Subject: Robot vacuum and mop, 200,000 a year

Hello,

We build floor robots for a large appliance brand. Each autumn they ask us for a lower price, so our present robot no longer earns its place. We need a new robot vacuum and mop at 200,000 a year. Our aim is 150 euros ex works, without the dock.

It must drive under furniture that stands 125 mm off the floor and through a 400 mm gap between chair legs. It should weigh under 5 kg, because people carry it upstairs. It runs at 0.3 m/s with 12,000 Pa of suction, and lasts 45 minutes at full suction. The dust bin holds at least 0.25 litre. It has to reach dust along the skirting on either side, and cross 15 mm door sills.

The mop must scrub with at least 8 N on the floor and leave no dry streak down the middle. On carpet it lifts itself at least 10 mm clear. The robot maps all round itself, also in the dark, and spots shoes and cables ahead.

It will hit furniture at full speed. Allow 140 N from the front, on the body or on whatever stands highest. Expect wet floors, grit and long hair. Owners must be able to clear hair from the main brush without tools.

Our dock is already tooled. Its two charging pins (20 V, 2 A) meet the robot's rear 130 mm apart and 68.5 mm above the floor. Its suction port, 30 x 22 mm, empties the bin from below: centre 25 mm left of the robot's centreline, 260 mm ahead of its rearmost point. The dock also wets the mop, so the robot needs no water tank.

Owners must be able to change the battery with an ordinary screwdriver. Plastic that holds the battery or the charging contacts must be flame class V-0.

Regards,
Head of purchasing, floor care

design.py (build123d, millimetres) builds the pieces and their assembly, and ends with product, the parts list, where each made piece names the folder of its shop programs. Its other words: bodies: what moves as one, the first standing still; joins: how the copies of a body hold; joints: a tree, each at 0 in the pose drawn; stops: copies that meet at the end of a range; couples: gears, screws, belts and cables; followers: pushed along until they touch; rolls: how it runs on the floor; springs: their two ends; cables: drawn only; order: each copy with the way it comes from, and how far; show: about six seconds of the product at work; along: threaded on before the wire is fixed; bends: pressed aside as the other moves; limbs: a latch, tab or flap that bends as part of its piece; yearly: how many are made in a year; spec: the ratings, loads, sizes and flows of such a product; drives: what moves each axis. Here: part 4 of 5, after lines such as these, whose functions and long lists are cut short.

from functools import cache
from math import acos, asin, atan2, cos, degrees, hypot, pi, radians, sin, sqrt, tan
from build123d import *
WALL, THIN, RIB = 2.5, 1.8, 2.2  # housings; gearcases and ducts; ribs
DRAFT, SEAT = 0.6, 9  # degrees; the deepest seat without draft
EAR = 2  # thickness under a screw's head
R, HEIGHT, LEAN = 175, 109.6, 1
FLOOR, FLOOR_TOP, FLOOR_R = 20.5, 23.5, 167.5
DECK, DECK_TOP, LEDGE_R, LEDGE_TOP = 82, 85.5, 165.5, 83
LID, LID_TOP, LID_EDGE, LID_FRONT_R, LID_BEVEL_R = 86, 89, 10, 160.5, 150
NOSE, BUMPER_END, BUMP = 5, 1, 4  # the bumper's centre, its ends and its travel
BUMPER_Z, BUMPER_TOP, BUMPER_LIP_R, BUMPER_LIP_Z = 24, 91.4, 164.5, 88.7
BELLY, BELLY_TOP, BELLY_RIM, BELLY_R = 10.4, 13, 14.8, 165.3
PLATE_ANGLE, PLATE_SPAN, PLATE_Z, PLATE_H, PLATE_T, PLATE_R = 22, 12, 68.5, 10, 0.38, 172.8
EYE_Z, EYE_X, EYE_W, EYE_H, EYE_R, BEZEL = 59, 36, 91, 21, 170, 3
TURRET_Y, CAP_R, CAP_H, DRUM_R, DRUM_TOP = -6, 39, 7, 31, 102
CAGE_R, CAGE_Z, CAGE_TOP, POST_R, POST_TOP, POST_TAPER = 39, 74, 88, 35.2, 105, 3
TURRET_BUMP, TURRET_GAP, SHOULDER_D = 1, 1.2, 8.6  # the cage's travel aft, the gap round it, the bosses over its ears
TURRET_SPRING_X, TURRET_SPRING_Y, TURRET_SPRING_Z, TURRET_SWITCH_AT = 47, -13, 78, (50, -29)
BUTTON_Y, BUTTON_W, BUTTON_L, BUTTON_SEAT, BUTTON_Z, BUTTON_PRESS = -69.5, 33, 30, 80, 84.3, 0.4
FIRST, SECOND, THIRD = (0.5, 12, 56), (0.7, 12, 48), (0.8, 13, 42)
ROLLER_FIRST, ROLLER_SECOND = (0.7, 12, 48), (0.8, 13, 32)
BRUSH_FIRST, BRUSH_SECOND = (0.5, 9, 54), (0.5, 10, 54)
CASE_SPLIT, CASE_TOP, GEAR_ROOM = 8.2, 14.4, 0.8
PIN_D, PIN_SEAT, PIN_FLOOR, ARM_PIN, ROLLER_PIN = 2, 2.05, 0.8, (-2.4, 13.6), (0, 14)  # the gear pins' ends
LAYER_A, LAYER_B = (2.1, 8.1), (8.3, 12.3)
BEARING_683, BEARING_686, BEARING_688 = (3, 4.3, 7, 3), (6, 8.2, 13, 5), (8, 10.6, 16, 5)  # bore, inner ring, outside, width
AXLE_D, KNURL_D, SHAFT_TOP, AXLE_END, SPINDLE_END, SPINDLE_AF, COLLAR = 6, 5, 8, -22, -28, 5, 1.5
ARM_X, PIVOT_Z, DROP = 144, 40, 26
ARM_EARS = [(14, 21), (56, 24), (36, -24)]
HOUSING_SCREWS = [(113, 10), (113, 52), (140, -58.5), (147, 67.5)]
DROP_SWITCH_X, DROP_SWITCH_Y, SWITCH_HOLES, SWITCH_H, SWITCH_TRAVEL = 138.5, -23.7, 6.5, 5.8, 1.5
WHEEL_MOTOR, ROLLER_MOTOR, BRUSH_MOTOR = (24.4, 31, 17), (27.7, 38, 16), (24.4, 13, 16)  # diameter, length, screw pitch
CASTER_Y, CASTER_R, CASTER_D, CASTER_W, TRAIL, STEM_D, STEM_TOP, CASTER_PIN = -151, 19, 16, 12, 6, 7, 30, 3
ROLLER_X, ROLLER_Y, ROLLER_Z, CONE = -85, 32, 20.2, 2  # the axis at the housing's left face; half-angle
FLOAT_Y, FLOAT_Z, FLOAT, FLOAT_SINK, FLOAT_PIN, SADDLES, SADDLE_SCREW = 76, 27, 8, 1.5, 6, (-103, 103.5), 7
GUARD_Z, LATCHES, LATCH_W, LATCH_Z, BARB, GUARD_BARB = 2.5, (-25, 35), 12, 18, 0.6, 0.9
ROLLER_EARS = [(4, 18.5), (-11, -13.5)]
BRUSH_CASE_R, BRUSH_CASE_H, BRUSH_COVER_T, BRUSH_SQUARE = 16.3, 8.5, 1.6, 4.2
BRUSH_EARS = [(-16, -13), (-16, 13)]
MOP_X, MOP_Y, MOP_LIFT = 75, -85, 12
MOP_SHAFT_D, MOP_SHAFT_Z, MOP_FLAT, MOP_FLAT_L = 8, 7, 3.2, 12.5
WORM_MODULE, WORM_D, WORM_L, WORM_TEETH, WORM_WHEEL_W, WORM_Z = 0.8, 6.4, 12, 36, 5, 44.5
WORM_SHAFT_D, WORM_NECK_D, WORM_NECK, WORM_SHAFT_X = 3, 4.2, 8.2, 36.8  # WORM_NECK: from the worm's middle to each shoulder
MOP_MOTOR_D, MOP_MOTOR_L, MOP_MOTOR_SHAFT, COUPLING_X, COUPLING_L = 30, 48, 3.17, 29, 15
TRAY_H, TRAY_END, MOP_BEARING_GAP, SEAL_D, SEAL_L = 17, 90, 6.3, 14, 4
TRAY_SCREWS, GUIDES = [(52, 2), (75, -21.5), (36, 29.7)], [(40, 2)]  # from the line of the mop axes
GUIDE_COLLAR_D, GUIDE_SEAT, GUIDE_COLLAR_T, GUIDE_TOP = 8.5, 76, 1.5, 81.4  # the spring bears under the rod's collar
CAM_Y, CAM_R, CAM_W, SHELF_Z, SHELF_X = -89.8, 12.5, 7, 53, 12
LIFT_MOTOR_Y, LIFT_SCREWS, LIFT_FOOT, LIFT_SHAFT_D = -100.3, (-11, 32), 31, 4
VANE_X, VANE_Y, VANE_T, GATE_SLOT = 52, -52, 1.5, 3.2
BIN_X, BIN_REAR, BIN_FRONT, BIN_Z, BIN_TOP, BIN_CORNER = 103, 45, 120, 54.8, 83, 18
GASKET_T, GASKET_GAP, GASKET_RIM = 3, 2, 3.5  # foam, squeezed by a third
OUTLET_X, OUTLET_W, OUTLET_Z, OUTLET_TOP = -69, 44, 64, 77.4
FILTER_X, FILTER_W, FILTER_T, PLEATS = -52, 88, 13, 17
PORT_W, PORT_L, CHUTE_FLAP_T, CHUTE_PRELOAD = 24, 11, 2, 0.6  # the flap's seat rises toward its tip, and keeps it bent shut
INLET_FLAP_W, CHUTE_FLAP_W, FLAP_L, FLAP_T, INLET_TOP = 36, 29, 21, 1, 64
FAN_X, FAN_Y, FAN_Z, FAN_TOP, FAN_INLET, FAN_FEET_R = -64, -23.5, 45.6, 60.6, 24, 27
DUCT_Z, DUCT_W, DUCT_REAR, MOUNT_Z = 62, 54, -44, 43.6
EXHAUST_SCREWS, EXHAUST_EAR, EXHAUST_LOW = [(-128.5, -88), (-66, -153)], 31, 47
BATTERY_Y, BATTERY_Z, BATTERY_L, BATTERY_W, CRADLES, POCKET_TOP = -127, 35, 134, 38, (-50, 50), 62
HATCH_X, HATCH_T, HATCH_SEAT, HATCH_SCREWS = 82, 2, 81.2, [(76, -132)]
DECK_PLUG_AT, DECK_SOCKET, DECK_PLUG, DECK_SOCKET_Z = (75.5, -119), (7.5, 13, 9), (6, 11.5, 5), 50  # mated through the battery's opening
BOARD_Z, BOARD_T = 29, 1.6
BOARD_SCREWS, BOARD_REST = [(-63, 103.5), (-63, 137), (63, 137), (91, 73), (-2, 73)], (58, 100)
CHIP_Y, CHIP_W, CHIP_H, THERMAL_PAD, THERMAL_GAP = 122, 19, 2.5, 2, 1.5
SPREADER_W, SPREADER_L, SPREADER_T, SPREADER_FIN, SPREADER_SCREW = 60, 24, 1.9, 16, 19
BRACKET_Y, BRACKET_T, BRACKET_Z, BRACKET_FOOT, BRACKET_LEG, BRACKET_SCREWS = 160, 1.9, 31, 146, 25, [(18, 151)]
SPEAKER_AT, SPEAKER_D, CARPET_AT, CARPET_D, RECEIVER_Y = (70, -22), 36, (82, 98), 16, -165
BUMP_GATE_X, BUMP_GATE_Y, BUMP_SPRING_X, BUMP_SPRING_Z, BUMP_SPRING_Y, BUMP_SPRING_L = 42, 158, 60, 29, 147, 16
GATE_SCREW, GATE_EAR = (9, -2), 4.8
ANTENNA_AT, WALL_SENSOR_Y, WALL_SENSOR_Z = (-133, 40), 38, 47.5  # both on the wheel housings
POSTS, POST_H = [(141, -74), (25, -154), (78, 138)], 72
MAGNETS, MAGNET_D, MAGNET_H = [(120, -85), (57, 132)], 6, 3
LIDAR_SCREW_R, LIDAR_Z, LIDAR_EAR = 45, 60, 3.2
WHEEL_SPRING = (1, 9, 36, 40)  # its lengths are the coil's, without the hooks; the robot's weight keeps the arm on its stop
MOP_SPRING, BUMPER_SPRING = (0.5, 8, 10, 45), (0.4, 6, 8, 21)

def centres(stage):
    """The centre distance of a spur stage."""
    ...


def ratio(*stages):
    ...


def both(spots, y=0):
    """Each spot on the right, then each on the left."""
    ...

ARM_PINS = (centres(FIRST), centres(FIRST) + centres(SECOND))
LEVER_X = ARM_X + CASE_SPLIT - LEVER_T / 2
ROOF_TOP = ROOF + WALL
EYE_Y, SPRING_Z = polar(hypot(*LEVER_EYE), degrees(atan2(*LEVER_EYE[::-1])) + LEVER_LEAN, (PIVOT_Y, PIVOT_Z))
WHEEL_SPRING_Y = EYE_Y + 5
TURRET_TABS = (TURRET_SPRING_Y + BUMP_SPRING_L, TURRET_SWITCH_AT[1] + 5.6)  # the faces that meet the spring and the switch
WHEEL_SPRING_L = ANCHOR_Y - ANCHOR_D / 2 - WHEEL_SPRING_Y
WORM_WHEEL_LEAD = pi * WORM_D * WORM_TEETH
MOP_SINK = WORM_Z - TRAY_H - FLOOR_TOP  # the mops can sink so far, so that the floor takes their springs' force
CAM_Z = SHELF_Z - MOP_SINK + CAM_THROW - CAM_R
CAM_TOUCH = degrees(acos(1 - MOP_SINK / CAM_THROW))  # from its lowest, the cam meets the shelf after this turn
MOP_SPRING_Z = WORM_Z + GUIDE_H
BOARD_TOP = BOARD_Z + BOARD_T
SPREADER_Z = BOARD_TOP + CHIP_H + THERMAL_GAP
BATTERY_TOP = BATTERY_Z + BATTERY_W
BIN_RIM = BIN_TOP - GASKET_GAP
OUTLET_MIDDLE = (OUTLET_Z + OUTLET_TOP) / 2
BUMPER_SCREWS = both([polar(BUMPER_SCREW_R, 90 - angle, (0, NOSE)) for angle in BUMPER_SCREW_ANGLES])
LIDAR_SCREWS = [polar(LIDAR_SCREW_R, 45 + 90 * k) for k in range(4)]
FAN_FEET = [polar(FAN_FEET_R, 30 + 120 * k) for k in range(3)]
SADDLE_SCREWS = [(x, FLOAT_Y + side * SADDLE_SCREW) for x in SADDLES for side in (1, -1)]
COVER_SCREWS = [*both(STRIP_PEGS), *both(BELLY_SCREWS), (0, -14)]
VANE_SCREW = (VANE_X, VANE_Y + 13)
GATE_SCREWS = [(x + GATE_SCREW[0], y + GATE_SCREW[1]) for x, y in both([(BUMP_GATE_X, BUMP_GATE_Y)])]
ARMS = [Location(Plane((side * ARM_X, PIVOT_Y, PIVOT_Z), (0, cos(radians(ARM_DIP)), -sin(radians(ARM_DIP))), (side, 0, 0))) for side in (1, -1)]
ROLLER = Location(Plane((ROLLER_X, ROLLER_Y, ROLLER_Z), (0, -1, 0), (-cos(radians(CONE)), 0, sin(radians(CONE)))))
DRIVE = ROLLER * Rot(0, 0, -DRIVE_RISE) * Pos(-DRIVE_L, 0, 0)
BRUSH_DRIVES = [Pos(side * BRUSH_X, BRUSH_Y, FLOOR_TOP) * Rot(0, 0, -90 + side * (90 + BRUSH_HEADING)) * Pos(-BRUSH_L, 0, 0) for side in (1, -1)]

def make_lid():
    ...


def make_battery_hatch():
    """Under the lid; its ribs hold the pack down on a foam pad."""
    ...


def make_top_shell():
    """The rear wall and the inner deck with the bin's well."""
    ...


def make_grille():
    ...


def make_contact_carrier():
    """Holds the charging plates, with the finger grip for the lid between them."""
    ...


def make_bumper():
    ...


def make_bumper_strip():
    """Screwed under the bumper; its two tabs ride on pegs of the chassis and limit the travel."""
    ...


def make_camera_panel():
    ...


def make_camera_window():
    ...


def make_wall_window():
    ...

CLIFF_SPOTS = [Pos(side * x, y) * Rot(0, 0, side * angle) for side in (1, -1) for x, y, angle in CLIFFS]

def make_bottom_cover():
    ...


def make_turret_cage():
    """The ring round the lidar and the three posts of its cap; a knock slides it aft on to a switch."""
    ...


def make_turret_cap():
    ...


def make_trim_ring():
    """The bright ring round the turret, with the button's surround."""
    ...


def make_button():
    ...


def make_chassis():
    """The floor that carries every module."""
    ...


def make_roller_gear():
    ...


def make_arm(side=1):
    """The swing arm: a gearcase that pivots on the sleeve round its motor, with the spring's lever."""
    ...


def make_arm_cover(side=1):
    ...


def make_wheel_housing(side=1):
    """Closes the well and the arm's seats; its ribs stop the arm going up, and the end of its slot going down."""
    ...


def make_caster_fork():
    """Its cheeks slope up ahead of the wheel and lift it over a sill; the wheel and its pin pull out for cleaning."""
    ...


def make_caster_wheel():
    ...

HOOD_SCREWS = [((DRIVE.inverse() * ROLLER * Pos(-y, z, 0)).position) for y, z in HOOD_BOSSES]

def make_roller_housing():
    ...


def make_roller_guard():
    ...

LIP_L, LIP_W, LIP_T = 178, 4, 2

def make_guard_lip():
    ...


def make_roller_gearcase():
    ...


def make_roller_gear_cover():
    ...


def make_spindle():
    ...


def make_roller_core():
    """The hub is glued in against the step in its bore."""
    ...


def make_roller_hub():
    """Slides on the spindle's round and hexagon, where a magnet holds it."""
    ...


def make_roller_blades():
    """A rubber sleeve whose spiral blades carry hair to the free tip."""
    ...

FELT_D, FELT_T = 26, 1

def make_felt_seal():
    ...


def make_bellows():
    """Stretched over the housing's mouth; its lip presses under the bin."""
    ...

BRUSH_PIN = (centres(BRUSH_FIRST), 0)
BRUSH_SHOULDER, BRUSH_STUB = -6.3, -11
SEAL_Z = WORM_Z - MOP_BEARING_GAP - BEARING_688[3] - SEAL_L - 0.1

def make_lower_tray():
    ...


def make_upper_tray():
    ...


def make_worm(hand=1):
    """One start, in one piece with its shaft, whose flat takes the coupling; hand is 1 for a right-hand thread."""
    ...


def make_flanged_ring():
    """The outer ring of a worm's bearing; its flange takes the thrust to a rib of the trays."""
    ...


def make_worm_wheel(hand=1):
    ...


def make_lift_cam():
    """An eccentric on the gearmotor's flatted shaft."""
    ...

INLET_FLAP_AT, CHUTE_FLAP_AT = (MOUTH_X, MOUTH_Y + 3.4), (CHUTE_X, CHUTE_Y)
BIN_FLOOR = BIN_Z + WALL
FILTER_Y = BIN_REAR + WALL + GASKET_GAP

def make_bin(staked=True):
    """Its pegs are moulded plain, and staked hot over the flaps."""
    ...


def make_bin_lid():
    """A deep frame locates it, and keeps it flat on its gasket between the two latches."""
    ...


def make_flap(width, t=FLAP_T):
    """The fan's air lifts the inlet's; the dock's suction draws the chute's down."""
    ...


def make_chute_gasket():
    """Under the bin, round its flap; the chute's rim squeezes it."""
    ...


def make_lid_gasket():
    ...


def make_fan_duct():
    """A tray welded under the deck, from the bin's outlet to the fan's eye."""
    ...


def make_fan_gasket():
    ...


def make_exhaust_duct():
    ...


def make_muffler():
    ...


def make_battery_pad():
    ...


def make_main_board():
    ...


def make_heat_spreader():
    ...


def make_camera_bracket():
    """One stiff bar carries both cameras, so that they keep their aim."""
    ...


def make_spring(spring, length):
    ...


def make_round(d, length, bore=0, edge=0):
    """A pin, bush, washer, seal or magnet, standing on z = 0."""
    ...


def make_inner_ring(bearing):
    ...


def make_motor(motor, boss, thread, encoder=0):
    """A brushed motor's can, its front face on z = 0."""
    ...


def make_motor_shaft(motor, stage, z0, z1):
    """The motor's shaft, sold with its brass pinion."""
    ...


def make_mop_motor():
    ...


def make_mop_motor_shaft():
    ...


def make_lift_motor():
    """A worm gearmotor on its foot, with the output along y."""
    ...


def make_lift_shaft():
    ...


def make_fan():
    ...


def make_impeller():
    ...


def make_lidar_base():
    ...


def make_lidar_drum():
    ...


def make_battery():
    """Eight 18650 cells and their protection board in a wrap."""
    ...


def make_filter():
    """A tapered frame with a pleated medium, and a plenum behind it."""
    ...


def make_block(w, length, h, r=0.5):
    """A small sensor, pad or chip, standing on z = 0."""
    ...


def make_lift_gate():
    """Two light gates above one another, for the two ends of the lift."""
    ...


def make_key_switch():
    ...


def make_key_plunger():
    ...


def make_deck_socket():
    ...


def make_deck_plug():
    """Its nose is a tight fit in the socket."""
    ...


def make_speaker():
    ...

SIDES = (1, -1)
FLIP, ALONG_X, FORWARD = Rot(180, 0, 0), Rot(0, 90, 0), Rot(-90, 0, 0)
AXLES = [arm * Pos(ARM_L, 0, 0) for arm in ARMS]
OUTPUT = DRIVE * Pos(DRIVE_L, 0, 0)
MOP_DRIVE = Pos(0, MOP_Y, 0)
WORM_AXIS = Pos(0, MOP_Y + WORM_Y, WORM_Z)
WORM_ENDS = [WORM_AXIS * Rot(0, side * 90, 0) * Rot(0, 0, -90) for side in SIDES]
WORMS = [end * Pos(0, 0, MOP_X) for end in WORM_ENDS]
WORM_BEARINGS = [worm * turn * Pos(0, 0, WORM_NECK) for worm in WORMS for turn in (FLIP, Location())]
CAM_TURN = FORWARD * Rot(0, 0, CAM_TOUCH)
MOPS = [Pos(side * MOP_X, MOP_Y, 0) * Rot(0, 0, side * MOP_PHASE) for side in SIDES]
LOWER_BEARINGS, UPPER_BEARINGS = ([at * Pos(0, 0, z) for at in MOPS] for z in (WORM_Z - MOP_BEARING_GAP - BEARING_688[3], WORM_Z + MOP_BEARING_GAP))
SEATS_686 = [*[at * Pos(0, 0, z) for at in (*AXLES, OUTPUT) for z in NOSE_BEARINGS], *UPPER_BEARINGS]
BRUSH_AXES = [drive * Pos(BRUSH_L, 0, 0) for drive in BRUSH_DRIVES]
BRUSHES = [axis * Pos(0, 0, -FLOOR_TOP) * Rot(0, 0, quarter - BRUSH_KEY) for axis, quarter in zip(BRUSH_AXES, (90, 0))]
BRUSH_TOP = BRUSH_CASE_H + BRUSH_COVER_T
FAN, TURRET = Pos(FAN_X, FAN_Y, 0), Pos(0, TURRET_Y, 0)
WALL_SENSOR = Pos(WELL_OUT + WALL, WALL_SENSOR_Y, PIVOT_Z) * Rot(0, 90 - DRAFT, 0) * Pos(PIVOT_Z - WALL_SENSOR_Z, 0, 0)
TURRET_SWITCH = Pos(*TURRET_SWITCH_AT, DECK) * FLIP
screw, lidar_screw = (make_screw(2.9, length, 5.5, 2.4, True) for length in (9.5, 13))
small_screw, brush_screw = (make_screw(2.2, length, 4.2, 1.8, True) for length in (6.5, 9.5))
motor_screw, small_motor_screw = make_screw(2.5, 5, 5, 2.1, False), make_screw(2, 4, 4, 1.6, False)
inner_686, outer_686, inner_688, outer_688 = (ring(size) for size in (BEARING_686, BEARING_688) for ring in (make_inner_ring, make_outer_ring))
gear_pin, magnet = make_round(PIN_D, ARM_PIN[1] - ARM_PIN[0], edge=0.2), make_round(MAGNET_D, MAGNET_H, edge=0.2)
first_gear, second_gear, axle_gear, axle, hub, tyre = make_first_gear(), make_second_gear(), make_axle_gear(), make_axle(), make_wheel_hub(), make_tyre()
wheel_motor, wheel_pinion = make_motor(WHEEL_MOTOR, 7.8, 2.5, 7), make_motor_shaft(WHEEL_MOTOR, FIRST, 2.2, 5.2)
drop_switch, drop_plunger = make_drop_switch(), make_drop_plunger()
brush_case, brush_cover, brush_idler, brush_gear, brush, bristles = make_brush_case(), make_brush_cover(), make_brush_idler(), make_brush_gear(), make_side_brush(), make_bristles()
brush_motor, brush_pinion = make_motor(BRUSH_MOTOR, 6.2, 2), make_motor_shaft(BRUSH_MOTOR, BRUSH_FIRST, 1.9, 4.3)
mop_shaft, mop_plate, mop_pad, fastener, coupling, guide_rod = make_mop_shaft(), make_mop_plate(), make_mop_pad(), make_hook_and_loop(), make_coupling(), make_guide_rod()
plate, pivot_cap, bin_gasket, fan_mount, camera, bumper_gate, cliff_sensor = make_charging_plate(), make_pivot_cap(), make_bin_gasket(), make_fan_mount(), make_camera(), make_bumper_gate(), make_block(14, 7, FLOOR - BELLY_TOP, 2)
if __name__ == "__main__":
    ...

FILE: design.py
    wheel_spring, mop_spring, bumper_spring = make_spring(WHEEL_SPRING, WHEEL_SPRING_L), make_spring(MOP_SPRING, GUIDE_SEAT - MOP_SPRING_Z), make_spring(BUMPER_SPRING, BUMP_SPRING_L)

    assembly = Compound(children=[
        make_chassis(),  # Chassis-1
        make_top_shell(),  # Top shell-1
        make_lid(),  # Lid-1
        make_grille(),  # Grille-1
        make_contact_carrier(),  # Contact carrier-1
        *[Pos(0, 0, PLATE_Z) * Rot(0, 0, side * PLATE_ANGLE) * plate for side in SIDES],  # Charging plate
        *[Pos(x, y, LID - MAGNET_H) * magnet for x, y in both(MAGNETS)],  # Lid magnet
        *[Pos(x, y, LID - 2 * MAGNET_H) * magnet for x, y in both(MAGNETS)],  # Deck magnet
        *[Pos(x, y, POST_H - EAR) * FLIP * screw for x, y in both(POSTS)],  # Shell screw
        make_bottom_cover(),  # Bottom cover-1
        *[Pos(x, y, BELLY_RIM - 1.5) * FLIP * screw for x, y in COVER_SCREWS],  # Bottom screw

        make_bumper(),  # Bumper-1
        make_bumper_strip(),  # Bumper strip-1
        *[Pos(x, y, BUMPER_Z - 1.6) * FLIP * small_screw for x, y in BUMPER_SCREWS],  # Bumper screw
        make_camera_panel(),  # Camera panel-1
        make_wall_window(),  # Wall window-1
        WALL_SENSOR * make_block(12, 11, 3.5),  # Wall sensor-1
        *[Pos(side * BUMP_SPRING_X, BUMP_SPRING_Y, BUMP_SPRING_Z) * FORWARD * bumper_spring for side in SIDES],  # Bumper spring

        *[Pos(side * BUMP_GATE_X, BUMP_GATE_Y, FLOOR_TOP) * bumper_gate for side in SIDES],  # Bumper gate
        *[Pos(x, y, FLOOR_TOP + GATE_EAR + 1.6) * small_screw for x, y in GATE_SCREWS],  # Gate screw

        TURRET * make_turret_cage(),  # Turret cage-1
        TURRET * make_turret_cap(),  # Turret cap-1
        make_trim_ring(),  # Trim ring-1
        TURRET * make_lidar_base(),  # Lidar base-1
        TURRET * make_lidar_drum(),  # Lidar drum-1
        *[TURRET * Pos(x, y, CAGE_Z - LIDAR_EAR) * FLIP * lidar_screw for x, y in LIDAR_SCREWS],  # Lidar screw
        Pos(TURRET_SPRING_X, TURRET_SPRING_Y, TURRET_SPRING_Z) * FORWARD * bumper_spring,  # Bumper spring-3
        TURRET_SWITCH * drop_switch,  # Turret switch-1
        TURRET_SWITCH * drop_plunger,  # Turret plunger-1
        Pos(0, BUTTON_Y, 0) * make_button(),  # Button-1
        Pos(0, BUTTON_Y, BUTTON_SEAT) * make_key_switch(),  # Key switch-1
        Pos(0, BUTTON_Y, BUTTON_SEAT) * make_key_plunger(),  # Key plunger-1

        ARMS[0] * make_arm(1),  # Right arm-1
        ARMS[1] * make_arm(-1),  # Left arm-1
        ARMS[0] * make_arm_cover(1),  # Right arm cover-1
        ARMS[1] * make_arm_cover(-1),  # Left arm cover-1
        *[arm * Pos(x, side * y, CASE_SPLIT + THIN) * small_screw for side, arm in zip(SIDES, ARMS) for x, y in ARM_EARS],  # Arm screw
        *[arm * wheel_motor for arm in ARMS],  # Wheel motor
        *[arm * wheel_pinion for arm in ARMS],  # Wheel motor pinion
        *[arm * Pos(0, way * WHEEL_MOTOR[2] / 2, THIN) * motor_screw for arm in ARMS for way in SIDES],  # Wheel motor screw
        *[arm * Pos(x, 0, ARM_PIN[0]) * gear_pin for arm in ARMS for x in ARM_PINS],  # Gear pin
        *[arm * Pos(ARM_PINS[0], 0, 0) * first_gear for arm in ARMS],  # First gear
        *[arm * Pos(ARM_PINS[1], 0, 0) * second_gear for arm in ARMS],  # Second gear
        *[at * axle_gear for at in AXLES],  # Axle gear
        *[at * axle for at in AXLES],  # Axle
        *[at * inner_686 for at in SEATS_686],  # Bearing 686 inner
        *[at * outer_686 for at in SEATS_686],  # Bearing 686 outer
        *[at * hub for at in AXLES],  # Wheel hub
        *[at * tyre for at in AXLES],  # Tyre
        make_wheel_housing(1),  # Right wheel housing-1
        make_wheel_housing(-1),  # Left wheel housing-1
        *[Pos(x, y, PIVOT_Z + EAR) * screw for x, y in both(HOUSING_SCREWS)],  # Housing screw
        *[Pos(side * LEVER_X, WHEEL_SPRING_Y, SPRING_Z) * FORWARD * wheel_spring for side in SIDES],  # Wheel spring
        *[Pos(side * DROP_SWITCH_X, DROP_SWITCH_Y, ROOF_TOP) * drop_switch for side in SIDES],  # Drop switch
        *[Pos(side * DROP_SWITCH_X, DROP_SWITCH_Y, ROOF_TOP) * drop_plunger for side in SIDES],  # Drop plunger

        Pos(0, CASTER_Y, 0) * make_caster_fork(),  # Caster fork-1
        Pos(0, CASTER_Y - TRAIL, CASTER_D / 2) * ALONG_X * make_caster_wheel(),  # Caster wheel-1
        Pos(-9, CASTER_Y - TRAIL, CASTER_D / 2) * ALONG_X * make_round(CASTER_PIN, 18, edge=0.3),  # Caster pin-1
        Pos(0, CASTER_Y, STEM_TOP + 0.2) * make_round(9, 0.8, 3.2),  # Caster washer-1
        Pos(0, CASTER_Y, STEM_TOP + 1) * screw,  # Caster screw-1

        make_roller_housing(),  # Roller housing-1
        make_roller_guard(),  # Roller guard-1
        Pos(7, ROLLER_Y - 17.5, GUARD_Z - LIP_T) * make_guard_lip(),  # Guard lip-1
        make_bellows(),  # Bellows-1
        DRIVE * make_roller_gearcase(),  # Roller gearcase-1
        DRIVE * make_roller_gear_cover(),  # Roller gear cover-1
        *[DRIVE * Pos(x, y, CASE_SPLIT + THIN) * small_screw for x, y in (*ROLLER_EARS, *[(p.X, p.Y) for p in HOOD_SCREWS])],  # Roller case screw
        DRIVE * make_motor(ROLLER_MOTOR, 10, 2.5),  # Roller motor-1
        DRIVE * make_motor_shaft(ROLLER_MOTOR, ROLLER_FIRST, LAYER_B[0] + 0.2, LAYER_B[1]),  # Roller motor pinion-1
        *[DRIVE * Pos(0, way * ROLLER_MOTOR[2] / 2, THIN) * motor_screw for way in SIDES],  # Roller motor screw
        DRIVE * Pos(centres(ROLLER_FIRST), 0, 0) * make_round(PIN_D, ROLLER_PIN[1], edge=0.2),  # Roller gear pin-1
        DRIVE * Pos(centres(ROLLER_FIRST), 0, 0) * second_gear,  # Second gear-3
        OUTPUT * make_roller_gear(),  # Roller gear-1
        OUTPUT * make_spindle(),  # Spindle-1
        OUTPUT * make_roller_hub(),  # Roller hub-1
        OUTPUT * Pos(0, 0, SPINDLE_END - MAGNET_H) * magnet,  # Roller magnet-1
        ROLLER * make_roller_core(),  # Roller core-1
        ROLLER * make_roller_blades(),  # Roller blades-1
        ROLLER * Pos(0, 0, -WALL - FELT_T) * make_felt_seal(),  # Felt seal-1
        *[Pos(x, FLOAT_Y, FLOAT_Z) * pivot_cap for x in SADDLES],  # Pivot cap
        *[Pos(x, y, FLOAT_Z + 1.6) * small_screw for x, y in SADDLE_SCREWS],  # Pivot screw

        *[drive * brush_case for drive in BRUSH_DRIVES],  # Brush case
        *[drive * brush_cover for drive in BRUSH_DRIVES],  # Brush cover
        *[drive * Pos(x, y, BRUSH_TOP) * screw for drive in BRUSH_DRIVES for x, y in BRUSH_EARS],  # Brush case screw
        *[drive * Pos(0, 0, BRUSH_TOP) * FLIP * brush_motor for drive in BRUSH_DRIVES],  # Brush motor
        *[drive * Pos(0, 0, BRUSH_TOP) * FLIP * brush_pinion for drive in BRUSH_DRIVES],  # Brush motor pinion
        *[drive * Pos(0, way * BRUSH_MOTOR[2] / 2, BRUSH_CASE_H) * FLIP * small_motor_screw for drive in BRUSH_DRIVES for way in SIDES],  # Brush motor screw
        *[drive * Pos(*BRUSH_PIN) * make_round(PIN_D, 10, edge=0.2) for drive in BRUSH_DRIVES],  # Idler pin
        *[drive * Pos(*BRUSH_PIN) * brush_idler for drive in BRUSH_DRIVES],  # Brush idler
        *[at * brush_gear for at in BRUSH_AXES],  # Brush gear
        *[at * Pos(0, 0, BRUSH_SHOULDER + 0.3) * make_round(8, 7.5, 6) for at in BRUSH_AXES],  # Brush bush
        *[at * brush for at in BRUSHES],  # Side brush
        *[at * Rot(0, 0, turn) * bristles for at in BRUSHES for turn in (0, 180)],  # Bristles
        *[at * Pos(0, 0, BRUSH_STUB - 1.6) * FLIP * brush_screw for at in BRUSH_AXES],  # Brush screw

        MOP_DRIVE * make_lower_tray(),  # Lower tray-1
        MOP_DRIVE * make_upper_tray(),  # Upper tray-1
        *[MOP_DRIVE * Pos(x, y, WORM_Z + EAR) * screw for x, y in both(TRAY_SCREWS)],  # Tray screw
        WORM_AXIS * ALONG_X * make_mop_motor(),  # Mop motor-1
        WORM_ENDS[0] * Pos(0, 0, 1 - WORM_SHAFT_X) * make_mop_motor_shaft(),  # Mop motor shaft-1
        *[end * Pos(0, 0, COUPLING_X) * coupling for end in WORM_ENDS],  # Coupling
        WORMS[0] * make_worm(1),  # Right worm-1
        WORMS[1] * make_worm(-1),  # Left worm-1
        *[at * make_inner_ring(BEARING_683) for at in WORM_BEARINGS],  # Worm bearing inner
        *[at * make_flanged_ring() for at in WORM_BEARINGS],  # Worm bearing outer
        MOPS[0] * Pos(0, 0, WORM_Z) * make_worm_wheel(1),  # Right worm wheel-1
        MOPS[1] * Pos(0, 0, WORM_Z) * make_worm_wheel(-1),  # Left worm wheel-1
        *[at * Pos(0, 0, MOP_SHAFT_Z) * mop_shaft for at in MOPS],  # Mop shaft
        *[at * inner_688 for at in LOWER_BEARINGS],  # Bearing 688 inner
        *[at * outer_688 for at in LOWER_BEARINGS],  # Bearing 688 outer
        *[Pos(side * MOP_X, MOP_Y, SEAL_Z) * make_round(SEAL_D, SEAL_L, MOP_SHAFT_D) for side in SIDES],  # Mop seal
        *[at * mop_plate for at in MOPS],  # Mop plate
        *[at * Pos(0, 0, MOP_SHAFT_Z - MAGNET_H) * magnet for at in MOPS],  # Mop magnet
        *[at * fastener for at in MOPS],  # Hook and loop
        *[at * mop_pad for at in MOPS],  # Mop pad
        *[Pos(x, y, 0) * guide_rod for x, y in both(GUIDES, MOP_Y)],  # Guide rod
        *[Pos(x, y, MOP_SPRING_Z) * mop_spring for x, y in both(GUIDES, MOP_Y)],  # Mop spring
        Pos(0, LIFT_MOTOR_Y, 0) * make_lift_motor(),  # Lift motor-1
        Pos(0, LIFT_MOTOR_Y - 3.9, CAM_Z) * CAM_TURN * make_lift_shaft(),  # Lift motor shaft-1
        Pos(0, CAM_Y - CAM_W / 2, CAM_Z) * CAM_TURN * make_lift_cam(),  # Lift cam-1
        Pos(VANE_X, VANE_Y, 0) * make_lift_gate(),  # Lift gate-1
        *[Pos(x, y, LIFT_FOOT + EAR) * screw for x, y in (*[(x, LIFT_MOTOR_Y) for x in LIFT_SCREWS], VANE_SCREW)],  # Lift screw

        make_bin(),  # Bin-1
        make_bin_lid(),  # Bin lid-1
        Pos(0, 0, BIN_TOP - GASKET_T) * make_lid_gasket(),  # Lid gasket-1
        Pos(*INLET_FLAP_AT, INLET_TOP) * make_flap(INLET_FLAP_W),  # Inlet flap-1
        Pos(*CHUTE_FLAP_AT, BIN_Z - CHUTE_FLAP_T) * make_flap(CHUTE_FLAP_W, CHUTE_FLAP_T),  # Chute flap-1
        Pos(0, 0, BIN_Z - GASKET_T) * make_chute_gasket(),  # Chute gasket-1
        Pos(FILTER_X, FILTER_Y, BIN_FLOOR) * make_filter(),  # Filter-1
        Pos(OUTLET_X, BIN_REAR + (BIN_RIM - OUTLET_MIDDLE) * tan(radians(1)), OUTLET_MIDDLE) * Rot(91, 0, 0) * bin_gasket,  # Bin gasket-1
        Pos(OUTLET_X, FILTER_Y + (BIN_TOP - OUTLET_MIDDLE) * tan(radians(DRAFT)), OUTLET_MIDDLE) * Rot(90 + DRAFT, 0, 0) * bin_gasket,  # Bin gasket-2
        make_fan_duct(),  # Fan duct-1
        FAN * Pos(0, 0, FAN_TOP) * make_fan_gasket(),  # Fan gasket-1
        FAN * make_fan(),  # Fan-1
        FAN * make_impeller(),  # Fan impeller-1
        *[FAN * Pos(x, y, MOUNT_Z) * fan_mount for x, y in FAN_FEET],  # Fan mount
        make_exhaust_duct(),  # Exhaust duct-1
        Pos(0, 0, FLOOR_TOP) * make_muffler(),  # Muffler-1
        *[Pos(x, y, EXHAUST_EAR + EAR) * screw for x, y in EXHAUST_SCREWS],  # Duct screw

        Pos(0, BATTERY_Y, BATTERY_Z) * make_battery(),  # Battery-1
        Pos(0, BATTERY_Y, BATTERY_TOP) * make_battery_pad(),  # Battery pad-1
        make_battery_hatch(),  # Battery hatch-1
        *[Pos(x, y, HATCH_SEAT + EAR) * screw for x, y in both(HATCH_SCREWS)],  # Hatch screw
        Pos(0, 0, BOARD_Z) * make_main_board(),  # Main board-1
        *[Pos(x, y, BOARD_TOP) * screw for x, y in BOARD_SCREWS],  # Board screw
        Pos(0, CHIP_Y, BOARD_TOP) * make_block(CHIP_W, CHIP_W, CHIP_H),  # Vision processor-1
        Pos(0, CHIP_Y, BOARD_TOP + CHIP_H) * make_block(CHIP_W - 1, CHIP_W - 1, THERMAL_PAD),  # Thermal pad-1
        Pos(0, CHIP_Y, SPREADER_Z) * make_heat_spreader(),  # Heat spreader-1
        *[Pos(side * SPREADER_SCREW, CHIP_Y, SPREADER_Z + SPREADER_T) * screw for side in SIDES],  # Spreader screw
        make_camera_bracket(),  # Camera bracket-1
        *[Pos(x, y, BRACKET_Z + BRACKET_T) * screw for x, y in both(BRACKET_SCREWS)],  # Bracket screw
        *[Pos(side * EYE_X, BRACKET_Y, EYE_Z) * FORWARD * camera for side in SIDES],  # Camera
        Pos(0, BRACKET_Y, EYE_Z) * FORWARD * make_block(41, 4, 13.5, 1.9),  # Fill light-1
        make_camera_window(),  # Camera window-1
        *[spot * Pos(0, 0, BELLY_TOP) * cliff_sensor for spot in CLIFF_SPOTS],  # Cliff sensor
        Pos(*CARPET_AT, BELLY_TOP) * make_round(CARPET_D, FLOOR - BELLY_TOP),  # Carpet sensor-1
        Pos(*SPEAKER_AT, FLOOR_TOP) * make_speaker(),  # Speaker-1
        Pos(0, RECEIVER_Y, FLOOR_TOP) * make_block(14, 6, 14),  # Dock receiver-1
        Pos(*ANTENNA_AT, ROOF_TOP) * make_block(10, 36, 0.6),  # Antenna-1
        Pos(*DECK_PLUG_AT, DECK_SOCKET_Z) * make_deck_socket(),  # Deck socket-1
        Pos(*DECK_PLUG_AT, DECK_SOCKET_Z + DECK_SOCKET[2]) * make_deck_plug(),  # Deck plug-1
    ])


# ================================================================ Product

GREY, DARK, BLACK, INSIDE, WHITE = "#7d868f plastic", "#565b62 plastic", "#17181a plastic", "#4a4d52 plastic", "#eceae2 plastic"
UP, DOWN, AFT, FORE = [0, 0, 1], [0, 0, -1], [0, -1, 0], [0, 1, 0]
HANDS = [(1, 1, "right", "Right"), (2, -1, "left", "Left")]  # copy, side and name
ROLLER_AXIS = list(Plane(ROLLER).z_dir)


def made(name, material, finish, **more):
    return {name: {"folder": name.lower().replace(" ", "_"), "material": material, "finish": finish, **more}}


def bought(name, what, finish=None, grams=None, **more):
    return {name: {"bought": what, **({"finish": finish} if finish else {}), **({"grams": grams} if grams else {}), **more}}


def copies(name, *numbers):
    return [f"{name}-{n}" for n in numbers]


def one(*names, n=1):
    return [f"{name}-{n}" for name in names]


def every(name, count):
    return copies(name, *range(1, count + 1))


def share(name, n, count):
    """The nth set of so many copies."""
    return copies(name, *range((n - 1) * count + 1, n * count + 1))


def tapped(motor, d, pitch):
    return [{"male": False, "d": d, "pitch": pitch, "from": [0, way * motor[2] / 2, 0], "to": [0, way * motor[2] / 2, -4]} for way in SIDES]


def hinge(name, on, at, axis, **more):
    return {"name": name, "type": "hinge", "on": on, "moves": name, "at": list(at.position if isinstance(at, Location) else at), "axis": axis, **more}


def slide(name, at, axis, travel, start=0, **more):
    return {"name": name, "type": "slide", "on": "frame", "moves": name, "at": at, "axis": axis, "range": [start, travel], **more}


def mesh(follows, drive, stage, small, large):
    return {"follows": follows, "drive": drive, "ratio": -ratio(stage), "between": [small, large]}


def put(names, way=None, travel=40, **more):
    return {"put": [names] if isinstance(names, str) else names, **({"from": list(way), "travel": travel} if way else {}), **more}


def group(name, *steps):
    return {"group": name, "steps": list(steps)}


def against(way):
    return [-v for v in way]


def bearing(size, n):
    return [f"Bearing {size} outer-{n}", f"Bearing {size} inner-{n}"]


WHEEL_MOTOR_NAME = "DC motor 24.4 x 31, 12 V 8 W, with Hall encoder and 12-tooth brass pinion"
ROLLER_MOTOR_NAME = "DC motor 27.7 x 38, 14.4 V 18 W, with 12-tooth brass pinion"
BRUSH_MOTOR_NAME = "DC motor 24.4 x 13, 12 V 1.5 W, with 9-tooth brass pinion"
MOP_MOTOR_NAME = "DC motor 30 x 48, 14.4 V 22 W, flatted shaft at both ends"
LIFT_MOTOR_NAME = "DC motor 12 V 1 W with self-locking worm gear 603:1, on a foot"
FAN_NAME = "brushless suction fan motor 14.4 V 50 W 12000 Pa with driver"
LIDAR_NAME = "lidar module 5 V 2 W with motor, belt and contactless power"
SWITCH_NAME = "sprung plunger microswitch 30 V 0.1 A, long travel"
KEY_NAME = "sprung key switch 12 x 12 on its carrier"

PIECES = {
    **made("Chassis", "PC-ABS V0", DARK),
    **made("Top shell", "PC-ABS V0", "#62686f plastic"),
    **made("Lid", "ABS", "#7d868f paint"),
    **made("Grille", "PC-ABS", DARK),
    **made("Contact carrier", "PC-ABS V0", DARK),
    **made("Charging plate", "brass C260", "gold"),
    **made("Bottom cover", "ABS", DARK),
    **made("Bumper", "PC-ABS", "#727a84 plastic"),
    **made("Bumper strip", "PC-ABS", DARK),
    **made("Camera panel", "PC-ABS", GREY),
    **made("Camera window", "PC", BLACK),
    **made("Wall window", "PC", BLACK),
    **made("Turret cage", "PC-ABS", "#62686f plastic"),
    **made("Turret cap", "PC-ABS", GREY),
    **made("Trim ring", "ABS", "chrome"),
    **made("Button", "PC", "#8792a0 plastic"),
    **{k: v for *_, hand in HANDS for k, v in (made(f"{hand} arm", "PA6-GF30", BLACK) | made(f"{hand} arm cover", "PA6-GF30", BLACK) | made(f"{hand} wheel housing", "PC-ABS", INSIDE)).items()},
    **{k: v for name in ("First gear", "Second gear", "Axle gear", "Roller gear", "Brush idler", "Brush gear", "Right worm wheel", "Left worm wheel", "Lift cam", "Pivot cap") for k, v in made(name, "acetal (POM)", WHITE).items()},
    **made("Axle", "cold-heading steel C10C", "zinc steel"),
    **made("Spindle", "cold-heading steel C10C", "zinc steel"),
    **made("Wheel hub", "ABS", INSIDE),
    **made("Tyre", "TPE", "black rubber"),
    **made("Caster fork", "acetal (POM)", BLACK),
    **made("Caster wheel", "PA6", BLACK),
    **made("Roller housing", "ABS", INSIDE),
    **made("Roller guard", "ABS", INSIDE),
    **made("Guard lip", "rubber NBR", "black rubber"),
    **made("Bellows", "silicone", "grey rubber"),
    **made("Roller gearcase", "PA6-GF30", BLACK),
    **made("Roller gear cover", "PA6-GF30", BLACK),
    **made("Roller core", "ABS", INSIDE),
    **made("Roller hub", "ABS", INSIDE),
    **made("Roller blades", "rubber NBR", "#5b4a9c plastic"),
    **made("Felt seal", "felt", "white felt"),
    **made("Brush case", "PA6-GF30", BLACK),
    **made("Brush cover", "PA6-GF30", BLACK),
    **made("Side brush", "PA6", "#8d9096 plastic"),
    **made("Lower tray", "PA6-GF30", BLACK),
    **made("Upper tray", "PA6-GF30", BLACK),
    **made("Right worm", "stainless steel 430", "stainless steel"),
    **made("Left worm", "stainless steel 430", "stainless steel"),
    **made("Coupling", "TPU", "#c8641e plastic"),
    **made("Mop shaft", "stainless steel 430", "stainless steel"),
    **made("Guide rod", "stainless steel 430", "stainless steel"),
    **made("Mop plate", "ABS", "#9a9da2 plastic"),
    **made("Mop pad", "fabric", "white fabric"),
    **made("Bin", "ABS", "clear", set=True),
    **made("Bin lid", "ABS", "clear"),
    **made("Inlet flap", "silicone", "grey rubber"),
    **made("Chute flap", "silicone", "grey rubber"),
    **made("Chute gasket", "foam", "black foam"),
    **made("Lid gasket", "foam", "black foam"),
    **made("Bin gasket", "foam", "black foam"),
    **made("Fan duct", "PC-ABS V0", INSIDE),  # the top shell's grade, to which it is welded
    **made("Fan gasket", "foam", "black foam"),
    **made("Exhaust duct", "ABS", INSIDE),
    **made("Muffler", "foam", "black foam"),
    **made("Battery pad", "foam", "black foam"),
    **made("Battery hatch", "PC-ABS V0", "#62686f plastic"),
    **made("Main board", "FR4", "green"),
    **made("Heat spreader", "aluminium 5052-H32", "aluminium"),
    **made("Camera bracket", "galvanised steel DX51D", "zinc steel"),
    **{k: v for name in ("Wheel spring", "Mop spring", "Bumper spring") for k, v in made(name, "stainless steel 304", "stainless steel").items()},
    **{f"{use} screw": {"bought": "TAPPING 2.9x9.5"} for use in ("Shell", "Bottom", "Housing", "Caster", "Brush case", "Tray", "Lift", "Duct", "Spreader", "Bracket", "Board", "Hatch")},
    **bought("Lidar screw", "TAPPING 2.9x13"),
    **bought("Brush screw", "TAPPING 2.2x9.5"),  # it turns with the brush, whose square takes the torque
    **{f"{use} screw": {"bought": "TAPPING 2.2x6.5"} for use in ("Bumper", "Arm", "Roller case", "Pivot", "Gate")},
    **{f"{use} motor screw": {"bought": "ISO7045 M2.5x5"} for use in ("Wheel", "Roller")},  # all motor screws are set with thread lock
    **{f"{use} magnet": {"bought": "MAGNET 6x3"} for use in ("Lid", "Deck", "Mop", "Roller")},
    **{f"Bearing {size} {ring}": {"bought": f"BEARING {size}"} for size in (686, 688) for ring in ("inner", "outer")},
    **bought("Brush motor screw", "ISO7045 M2x4"),
    **bought("Gear pin", "ISO2338 2x16"),
    **bought("Roller gear pin", "ISO2338 2x14"),
    **bought("Idler pin", "ISO2338 2x10"),
    **bought("Caster pin", "pin 3 x 18, chamfered", "stainless steel", material="stainless steel 304"),
    **bought("Caster washer", "wide washer DIN 9021 3.2", "zinc steel", material="steel"),
    **{f"Worm bearing {ring}": {"bought": "flanged ball bearing F683ZZ 3 x 7 x 3", "finish": "steel", "material": "bearing steel 100Cr6"} for ring in ("inner", "outer")},
    **bought("Brush bush", "sintered bronze bush 6 x 8 x 7.5", "bronze", material="sintered bronze"),
    **bought("Mop seal", "shaft lip seal 8 x 14 x 4 NBR", "black rubber", material="rubber NBR"),
    **bought("Fan mount", "rubber grommet 3 x 6 x 9", "black rubber", material="rubber EPDM"),
    **bought("Hook and loop", "hook-and-loop ring, self-adhesive hook side", "grey fabric", material="fabric"),
    **bought("Bristles", "nylon bristle tuft, 40 long, fused at its root", "#c9cacc plastic", material="PA6", flexible=True),
    **bought("Wheel motor", WHEEL_MOTOR_NAME, "zinc steel", 60, threads=tapped(WHEEL_MOTOR, 2.5, 0.45)),
    **bought("Wheel motor pinion", WHEEL_MOTOR_NAME, "brass", 1.6),
    **bought("Roller motor", ROLLER_MOTOR_NAME, "zinc steel", 85, threads=tapped(ROLLER_MOTOR, 2.5, 0.45)),
    **bought("Roller motor pinion", ROLLER_MOTOR_NAME, "brass", 3),
    **bought("Brush motor", BRUSH_MOTOR_NAME, "zinc steel", 22, threads=tapped(BRUSH_MOTOR, 2, 0.4)),
    **bought("Brush motor pinion", BRUSH_MOTOR_NAME, "brass", 1),
    **bought("Mop motor", MOP_MOTOR_NAME, "zinc steel", 130),
    **bought("Mop motor shaft", MOP_MOTOR_NAME, "steel", 5),
    **bought("Lift motor", LIFT_MOTOR_NAME, "zinc steel", 20),
    **bought("Lift motor shaft", LIFT_MOTOR_NAME, "steel", 1),
    **bought("Fan", FAN_NAME, BLACK, 165),
    **bought("Fan impeller", FAN_NAME, WHITE, 20),
    **bought("Lidar base", LIDAR_NAME, BLACK, 120),
    **bought("Lidar drum", LIDAR_NAME, "#35206e plastic", 60),
    **bought("Key switch", KEY_NAME, BLACK, 3),
    **bought("Key plunger", KEY_NAME, WHITE, 0.2),
    **bought("Battery", "lithium-ion pack 14.4 V 6.4 Ah, 8 x 18650, with protection board, fuse, thermistor and socket", "#2a5fa8 plastic", 420),
    **bought("Filter", "pleated fine filter in its frame", WHITE, 20),
    **bought("Vision processor", "vision processor module 5 V 3 W with Wi-Fi", BLACK, 4),
    **bought("Thermal pad", "thermal pad 18 x 18 x 2", "grey rubber", material="silicone"),
    **bought("Camera", "camera module 1080p 136 degrees 5 V 0.5 W", "#2b2e36 plastic", 5),
    **bought("Fill light", "LED fill light 5 V 0.5 W with diffuser", "#3a3c40 plastic", 3),
    **bought("Cliff sensor", "infrared cliff sensor 3.3 V", BLACK, 3),
    **bought("Carpet sensor", "ultrasonic carpet sensor 3.3 V", BLACK, 5),
    **bought("Wall sensor", "infrared wall distance sensor 3.3 V", BLACK, 4),
    **bought("Dock receiver", "infrared dock receiver 3.3 V", BLACK, 3),
    **bought("Bumper gate", "photo-interrupter 3.3 V", BLACK, 1),
    **bought("Lift gate", "double photo-interrupter 3.3 V on a foot", BLACK, 3),
    **bought("Drop switch", SWITCH_NAME, BLACK, 1),
    **bought("Drop plunger", SWITCH_NAME, WHITE, 0.1),
    **bought("Turret switch", SWITCH_NAME, BLACK, 1),
    **bought("Turret plunger", SWITCH_NAME, WHITE, 0.1),
    **bought("Deck socket", "in-line socket, 2 x 5 poles, 2 mm pitch, 3 A", WHITE, 1),
    **bought("Deck plug", "in-line plug, 2 x 5 poles, 2 mm pitch, 3 A", WHITE, 1),
    **bought("Speaker", "waterproof speaker 36 mm 8 ohm 1 W with a polyester cone, IP67 from the front", "zinc steel", 22),  # the glue round its rim seals its holes
    **bought("Antenna", "self-adhesive antenna 2.4 GHz", BLACK, 1),
}

BODIES = {
    "frame": ["Chassis-1"],
    "bumper": [*one("Bumper", "Bumper strip", "Camera panel", "Wall window"), *every("Bumper screw", len(BUMPER_SCREWS))],
    "button": one("Button", "Key plunger"),
    "turret": one("Turret cage", "Turret cap"),
    "turret switch": one("Turret plunger"),
    "lidar": one("Lidar drum"),
    "fan": one("Fan impeller"),
    "caster": one("Caster fork", "Caster pin", "Caster washer", "Caster screw"),
    "caster wheel": one("Caster wheel"),
    "roller float": [*one("Roller housing", "Roller guard", "Guard lip", "Bellows", "Roller gearcase", "Roller gear cover", "Roller motor", "Roller gear pin", "Felt seal"),
                     *every("Roller case screw", 4), *every("Roller motor screw", 2), *share("Bearing 686 outer", 3, 2)],
    "roller": [*one("Roller gear", "Spindle", "Roller hub", "Roller magnet", "Roller core", "Roller blades"), *share("Bearing 686 inner", 3, 2)],
    "roller idler": ["Second gear-3"],
    "roller rotor": one("Roller motor pinion"),
    "mop lift": [*one("Lower tray", "Upper tray", "Mop motor"), *every("Tray screw", 6), *every("Worm bearing outer", 4), *every("Bearing 688 outer", 2), *share("Bearing 686 outer", 4, 2), *every("Mop seal", 2)],
    "mop rotor": [*one("Mop motor shaft", "Right worm", "Left worm"), *every("Coupling", 2), *every("Worm bearing inner", 4)],
    "lift cam": one("Lift cam", "Lift motor shaft"),
}
JOINTS = [
    slide("bumper", [0, R, BUMP_SPRING_Z], AFT, BUMP),  # it also swings a little on its pegs, so that a knock on one side darkens one gate
    slide("button", [0, BUTTON_Y, DECK], DOWN, BUTTON_PRESS, holds_by=one("Key switch", "Key plunger")),
    slide("turret", [0, TURRET_Y, CAGE_Z + LIDAR_EAR / 2], AFT, TURRET_BUMP),
    slide("turret switch", [*TURRET_SWITCH_AT, DECK - 3], AFT, SWITCH_TRAVEL),
    slide("mop lift", [0, MOP_Y + GUIDES[0][1], WORM_Z], UP, MOP_LIFT, -MOP_SINK, lifted=True),
    hinge("lift cam", "frame", (0, CAM_Y, CAM_Z), FORE, range=[-CAM_TOUCH, 180 - CAM_TOUCH], lifted=True),
    hinge("mop rotor", "mop lift", WORM_AXIS, [1, 0, 0]),
    hinge("lidar", "frame", (0, TURRET_Y, CAGE_Z), UP),
    hinge("fan", "frame", (FAN_X, FAN_Y, FAN_Z), UP),
    hinge("caster", "frame", (0, CASTER_Y, FLOOR_TOP), UP),
    hinge("caster wheel", "caster", (0, CASTER_Y - TRAIL, CASTER_D / 2), [-1, 0, 0]),
    hinge("roller float", "frame", (0, FLOAT_Y, FLOAT_Z), [-1, 0, 0], range=[-FLOAT_SINK, FLOAT], holds_by="load", lifted=True),  # it rides on the floor
    hinge("roller", "roller float", OUTPUT, ROLLER_AXIS),
    hinge("roller idler", "roller float", DRIVE * Pos(centres(ROLLER_FIRST), 0, CASE_SPLIT), ROLLER_AXIS),
    hinge("roller rotor", "roller float", DRIVE, ROLLER_AXIS),
]
STOPS = [
    {"joint": "bumper", "at": 0, "between": one("Bumper strip", "Chassis")},
    {"joint": "bumper", "at": BUMP, "between": one("Bumper", "Top shell")},
    {"joint": "bumper", "at": BUMP, "between": one("Bumper strip", "Chassis")},
    {"joint": "button", "at": 0, "between": one("Key plunger", "Key switch")},
    {"joint": "button", "at": BUTTON_PRESS, "between": one("Key plunger", "Key switch")},
    *[{"joint": "turret", "at": at, "between": one("Turret cage", "Top shell")} for at in (0, TURRET_BUMP)],
    *[{"joint": "turret switch", "at": at, "between": one("Turret plunger", "Turret switch")} for at in (0, SWITCH_TRAVEL)],
    {"joint": "mop lift", "at": -MOP_SINK, "between": one("Lower tray", "Chassis")},
    {"joint": "mop lift", "at": MOP_LIFT, "between": one("Upper tray", "Top shell")},
    {"joint": "roller float", "at": -FLOAT_SINK, "between": one("Roller housing", "Chassis")},
    {"joint": "roller float", "at": FLOAT, "between": one("Roller housing", "Top shell")},
]
COUPLES = [
    mesh("roller idler", "roller", ROLLER_SECOND, "Second gear-3", "Roller gear-1"),
    mesh("roller rotor", "roller idler", ROLLER_FIRST, "Roller motor pinion-1", "Second gear-3"),
    {"follows": "right mop", "drive": "mop rotor", "ratio": 1 / WORM_TEETH, "between": one("Right worm wheel", "Right worm")},
    {"follows": "left mop", "drive": "mop rotor", "ratio": -1 / WORM_TEETH, "between": one("Left worm wheel", "Left worm")},
]
DRIVES = [
    {"joint": "mop rotor", "by": one("Mop motor", "Mop motor shaft"), "rated": 0.022, "peak": 0.034, "speed": 1080 * WORM_TEETH},  # both mops at 180 rpm and 0.2 N m take 0.018 greased, 0.022 dry
    {"joint": "lift cam", "by": one("Lift motor", "Lift motor shaft"), "rated": 0.2, "peak": 0.5, "speed": 100},  # 0.35 W: the self-locking worm passes 35% of the motor's 1 W; 1.2 s a stroke
    {"joint": "roller", "by": one("Roller motor", "Roller motor pinion"), "rated": 0.07, "peak": 0.15, "speed": 7800},
    {"joint": "lidar", "by": one("Lidar base", "Lidar drum"), "rated": 0.005, "peak": 0.02, "speed": 2160},
    {"joint": "fan", "by": one("Fan", "Fan impeller"), "rated": 0.009, "peak": 0.02, "speed": 252000},
]
JOINS = [
    [*one("Contact carrier", "Top shell"), "glue"],
    [*one("Fan duct", "Top shell"), "weld"],
    [*one("Trim ring", "Top shell"), "glue"],
    [*one("Key switch", "Top shell"), "glue"],
    [*one("Turret switch", "Top shell"), "glue"],
    [*one("Antenna", "Left wheel housing"), "glue"],
    [*one("Deck plug", "Deck socket"), "press"],
    *[[sensor, "Chassis-1", "press"] for sensor in (*every("Cliff sensor", 4), "Carpet sensor-1")],
    [*one("Button", "Key plunger"), "glue"],
    [*one("Turret cap", "Turret cage"), "glue"],
    [*one("Camera panel", "Bumper"), "weld"],
    [*one("Wall window", "Bumper"), "glue"],
    [*one("Wall sensor", "Right wheel housing"), "glue"],
    [*one("Camera window", "Camera bracket"), "glue"],
    [*one("Fill light", "Camera bracket"), "glue"],
    [*one("Caster pin", "Caster fork"), "snap"],
    [*one("Roller guard", "Roller housing"), "snap"],  # four ramped barbs, which let go at a pull of about 12 N each
    [*one("Guard lip", "Roller guard"), "glue"],
    [*one("Bellows", "Roller housing"), "press"],
    [*one("Felt seal", "Roller housing"), "glue"],
    [*one("Roller gear", "Spindle"), "press"],
    [*one("Roller magnet", "Spindle"), "magnet"],
    [*one("Roller magnet", "Roller hub"), "glue"],
    [*one("Roller hub", "Roller core"), "glue"],
    [*one("Roller blades", "Roller core"), "glue"],
    *[[ring, "Roller gearcase-1", "press"] for ring in share("Bearing 686 outer", 3, 2)],
    *[[ring, "Spindle-1", "press"] for ring in share("Bearing 686 inner", 3, 2)],
    [*one("Lift cam", "Lift motor shaft"), "press"],
    [*one("Bin lid", "Bin"), "snap"],
    [*one("Bin", "Top shell"), "rests"],
    *[[gasket, "Bin-1", "glue"] for gasket in one("Bin gasket", "Chute gasket")],
    ["Bin gasket-2", "Filter-1", "glue"],
    [*one("Lid gasket", "Bin lid"), "glue"],
    *[[flap, "Bin-1", "stake"] for flap in one("Inlet flap", "Chute flap")],
    [*one("Fan gasket", "Fan"), "glue"],
    *[[mount, holder, "press"] for mount in every("Fan mount", 3) for holder in one("Fan", "Chassis")],
    *[[piece, "Chassis-1", "glue"] for piece in one("Muffler", "Speaker", "Dock receiver", "Deck socket")],
    [*one("Battery pad", "Battery"), "glue"],
    [*one("Vision processor", "Main board"), "solder"],
    [*one("Thermal pad", "Vision processor"), "glue"],
    *[join for n in range(1, 5) for join in ([f"Lid magnet-{n}", "Lid-1", "glue"], [f"Deck magnet-{n}", "Top shell-1", "glue"], [*one("Lid magnet", "Deck magnet", n=n), "magnet"])],
]
FOLLOWERS = [
    {"joint": "mop lift", "between": one("Upper tray", "Lift cam"), "toward": -1},
    {"joint": "turret switch", "between": one("Turret plunger", "Turret cage"), "toward": -1},
]
SPRINGS = [{"copy": "Bumper spring-3", "from": ["frame", [TURRET_SPRING_X, TURRET_SPRING_Y, TURRET_SPRING_Z]], "to": ["turret", [TURRET_SPRING_X, TURRET_TABS[0], TURRET_SPRING_Z]]}]
ARM_GROUPS, BRUSH_GROUPS, MOP_GROUPS = [], [], []

for n, side, hand, Hand in HANDS:
    arm, wheel, brush_drive, out, back = f"{hand} arm", f"{hand} wheel", BRUSH_DRIVES[n - 1], [side, 0, 0], [-1, 0, 0]
    BODIES |= {
        arm: [*one(f"{Hand} arm", f"{Hand} arm cover"), f"Wheel motor-{n}", *share("Arm screw", n, 3), *share("Wheel motor screw", n, 2), *share("Gear pin", n, 2), *share("Bearing 686 outer", n, 2)],
        wheel: [*one("Axle gear", "Axle", "Wheel hub", "Tyre", n=n), *share("Bearing 686 inner", n, 2)],
        f"{hand} second gear": one("Second gear", n=n),
        f"{hand} first gear": one("First gear", n=n),
        f"{wheel} rotor": one("Wheel motor pinion", n=n),
        f"{hand} drop switch": one("Drop plunger", n=n),
        f"{hand} brush": [*one("Brush gear", "Side brush", "Brush screw", n=n), *share("Bristles", n, 2)],
        f"{hand} brush idler": one("Brush idler", n=n),
        f"{hand} brush rotor": one("Brush motor pinion", n=n),
        f"{hand} mop": [f"{Hand} worm wheel-1", *one("Mop shaft", "Mop plate", "Mop magnet", "Hook and loop", "Mop pad", "Bearing 688 inner", n=n), f"Bearing 686 inner-{6 + n}"],
    }
    JOINTS += [
        hinge(arm, "frame", ARMS[n - 1], back, range=[0, DROP], lifted=True),
        hinge(wheel, arm, AXLES[n - 1], back),
        hinge(f"{hand} second gear", arm, ARMS[n - 1] * Pos(ARM_PINS[1], 0, CASE_SPLIT), back),
        hinge(f"{hand} first gear", arm, ARMS[n - 1] * Pos(ARM_PINS[0], 0, CASE_SPLIT), back),
        hinge(f"{wheel} rotor", arm, ARMS[n - 1], back),
        slide(f"{hand} drop switch", [side * DROP_SWITCH_X, DROP_SWITCH_Y, ROOF_TOP + 3], FORE, SWITCH_TRAVEL),
        hinge(f"{hand} brush", "frame", BRUSH_AXES[n - 1], [0, 0, side]),
        hinge(f"{hand} brush idler", "frame", brush_drive * Pos(*BRUSH_PIN, 5), [0, 0, side]),
        hinge(f"{hand} brush rotor", "frame", brush_drive * Pos(0, 0, BRUSH_TOP), [0, 0, side]),
        hinge(f"{hand} mop", "mop lift", (side * MOP_X, MOP_Y, WORM_Z), UP),
    ]
    STOPS += [{"joint": arm, "at": at, "between": one(f"{Hand} arm", f"{Hand} wheel housing")} for at in (0, DROP)]
    STOPS += [{"joint": f"{hand} drop switch", "at": at, "between": one("Drop plunger", "Drop switch", n=n)} for at in (0, SWITCH_TRAVEL)]
    FOLLOWERS += [{"joint": f"{hand} drop switch", "between": [f"Drop plunger-{n}", f"{Hand} arm-1"], "toward": -1}]
    COUPLES += [
        mesh(f"{hand} second gear", wheel, THIRD, *one("Second gear", "Axle gear", n=n)),
        mesh(f"{hand} first gear", f"{hand} second gear", SECOND, *one("First gear", "Second gear", n=n)),
        mesh(f"{wheel} rotor", f"{hand} first gear", FIRST, *one("Wheel motor pinion", "First gear", n=n)),
        mesh(f"{hand} brush idler", f"{hand} brush", BRUSH_SECOND, *one("Brush idler", "Brush gear", n=n)),
        mesh(f"{hand} brush rotor", f"{hand} brush idler", BRUSH_FIRST, *one("Brush motor pinion", "Brush idler", n=n)),
    ]
    DRIVES += [
        {"joint": wheel, "by": one("Wheel motor", "Wheel motor pinion", n=n), "rated": 0.25, "peak": 0.7, "speed": 490},
        {"joint": f"{hand} brush", "by": one("Brush motor", "Brush motor pinion", n=n), "rated": 0.025, "peak": 0.08, "speed": 1080},
    ]
    JOINS += [
        *[[piece, f"{Hand} arm-1", "press"] for piece in (*share("Bearing 686 outer", n, 2), *share("Gear pin", n, 2))],
        *[[piece, f"Axle-{n}", "press"] for piece in (*one("Axle gear", "Wheel hub", n=n), *share("Bearing 686 inner", n, 2))],
        [*one("Tyre", "Wheel hub", n=n), "overmould"],
        [*one("Brush bush", "Brush case", n=n), "press"],
        *[[f"Side brush-{n}", tuft, "overmould"] for tuft in share("Bristles", n, 2)],
        *[[f"Coupling-{n}", shaft, "press"] for shaft in ("Mop motor shaft-1", f"{Hand} worm-1")],
        *[[ring, f"{Hand} worm-1", "press"] for ring in share("Worm bearing inner", n, 2)],
        *[[piece, f"Mop shaft-{n}", "press"] for piece in (f"{Hand} worm wheel-1", f"Bearing 688 inner-{n}", f"Bearing 686 inner-{6 + n}")],
        [f"Bearing 688 outer-{n}", "Lower tray-1", "press"],
        [f"Bearing 686 outer-{6 + n}", "Upper tray-1", "press"],
        [f"Mop seal-{n}", "Lower tray-1", "press"],
        [*one("Mop magnet", "Mop plate", n=n), "glue"],
        [*one("Mop magnet", "Mop shaft", n=n), "magnet"],
        [*one("Hook and loop", "Mop plate", n=n), "glue"],
        [*one("Hook and loop", "Mop pad", n=n), "sew"],  # the pad clings to the hooks, and peels off for washing
        [f"Guide rod-{n}", "Chassis-1", "press"],  # the deck closes over its upper end
        [f"Charging plate-{n}", "Contact carrier-1", "glue"],
        [f"Camera-{n}", "Camera bracket-1", "glue"],
    ]
    guide = both(GUIDES, MOP_Y)[n - 1]
    SPRINGS += [
        {"copy": f"Wheel spring-{n}", "from": [arm, [side * LEVER_X, WHEEL_SPRING_Y, SPRING_Z]], "to": ["frame", [side * LEVER_X, WHEEL_SPRING_Y + WHEEL_SPRING_L, SPRING_Z]]},
        {"copy": f"Mop spring-{n}", "from": ["mop lift", [*guide, MOP_SPRING_Z]], "to": ["frame", [*guide, GUIDE_SEAT]]},
        {"copy": f"Bumper spring-{n}", "from": ["frame", [side * BUMP_SPRING_X, BUMP_SPRING_Y, BUMP_SPRING_Z]], "to": ["bumper", [side * BUMP_SPRING_X, BUMP_SPRING_Y + BUMP_SPRING_L, BUMP_SPRING_Z]]},
    ]
    ARM_GROUPS += [
        group(f"{wheel} with tyre", put(f"Wheel hub-{n}"), put(f"Tyre-{n}", in_place="poured")),  # injected round the hub
        group(f"{hand} axle", put(f"Axle-{n}"), put(bearing(686, 2 * n - 1), out)),
        group(
            f"{wheel} module",
            put(f"{Hand} arm-1"),
            put(one("Wheel motor", "Wheel motor pinion", n=n), against(out)),
            put(share("Wheel motor screw", n, 2), out),
            put(share("Gear pin", n, 2), out),
            put(f"@{hand} axle", out, 50),
            put(bearing(686, 2 * n), against(out)),  # the anvil backs the axle's bare end, for this bearing and for the wheel
            put(f"@{wheel} with tyre", against(out), 50),
            *[put(names, out) for names in (*one("Axle gear", "First gear", "Second gear", n=n), f"{Hand} arm cover-1", share("Arm screw", n, 3))],
        ),
    ]
    BRUSH_GROUPS += [
        group(f"{hand} brush motor", put(f"Brush cover-{n}"), put(one("Brush motor", "Brush motor pinion", n=n), UP), put(share("Brush motor screw", n, 2), DOWN)),
        group(f"{hand} brush drive", put(f"Brush case-{n}"), *[put(name, UP) for name in (*one("Brush bush", "Idler pin", "Brush gear", "Brush idler", n=n), f"@{hand} brush motor")]),
        group(f"{hand} tufted brush", put(f"Side brush-{n}"), put(share("Bristles", n, 2), in_place="poured")),  # the arms are injected round their roots
    ]
    MOP_GROUPS += [
        group(f"{hand} worm shaft", put(f"{Hand} worm-1"), *[put(one("Worm bearing outer", "Worm bearing inner", n=k), way, 60) for k, way in ((2 * n - 1, against(out)), (2 * n, out))]),
        group(f"{hand} mop shaft", put(f"Mop shaft-{n}"), put(f"{Hand} worm wheel-1", UP), put(bearing(686, 6 + n), UP), put(bearing(688, n), DOWN, 50)),
        group(f"{hand} guide", put(f"Guide rod-{n}"), put(f"Mop spring-{n}", DOWN, 70)),
        group(f"{hand} mop head", put(f"Mop plate-{n}"), put(f"Mop magnet-{n}", UP), put(f"Hook and loop-{n}", DOWN), put(f"Mop pad-{n}", DOWN)),
    ]

ORDER = [
    *ARM_GROUPS,
    *BRUSH_GROUPS,
    *MOP_GROUPS,
    group("worm drive", put(one("Mop motor", "Mop motor shaft")), *[put(name, [side, 0, 0]) for n, side, hand, _ in HANDS for name in (f"Coupling-{n}", f"@{hand} worm shaft")]),
    group(
        "mop gearbox",
        put("Lower tray-1"),
        *[put(names, UP, 60) for names in (every("Mop seal", 2), "@worm drive")],
        *[put(f"@{hand} mop shaft", UP, 60, lead=side * WORM_WHEEL_LEAD, at=[side * MOP_X, MOP_Y, 0]) for _, side, hand, _ in HANDS],  # the slanted teeth wind into mesh
        put("Upper tray-1", UP),
        put(every("Tray screw", 6), UP),
    ),
    group("roller socket", put("Roller hub-1"), put("Roller magnet-1", against(ROLLER_AXIS))),
    group("cone roller", put("Roller core-1"), put("@roller socket", ROLLER_AXIS, 50), put("Roller blades-1", against(ROLLER_AXIS), 180)),
    group("roller spindle", put("Spindle-1"), put(bearing(686, 6), ROLLER_AXIS)),
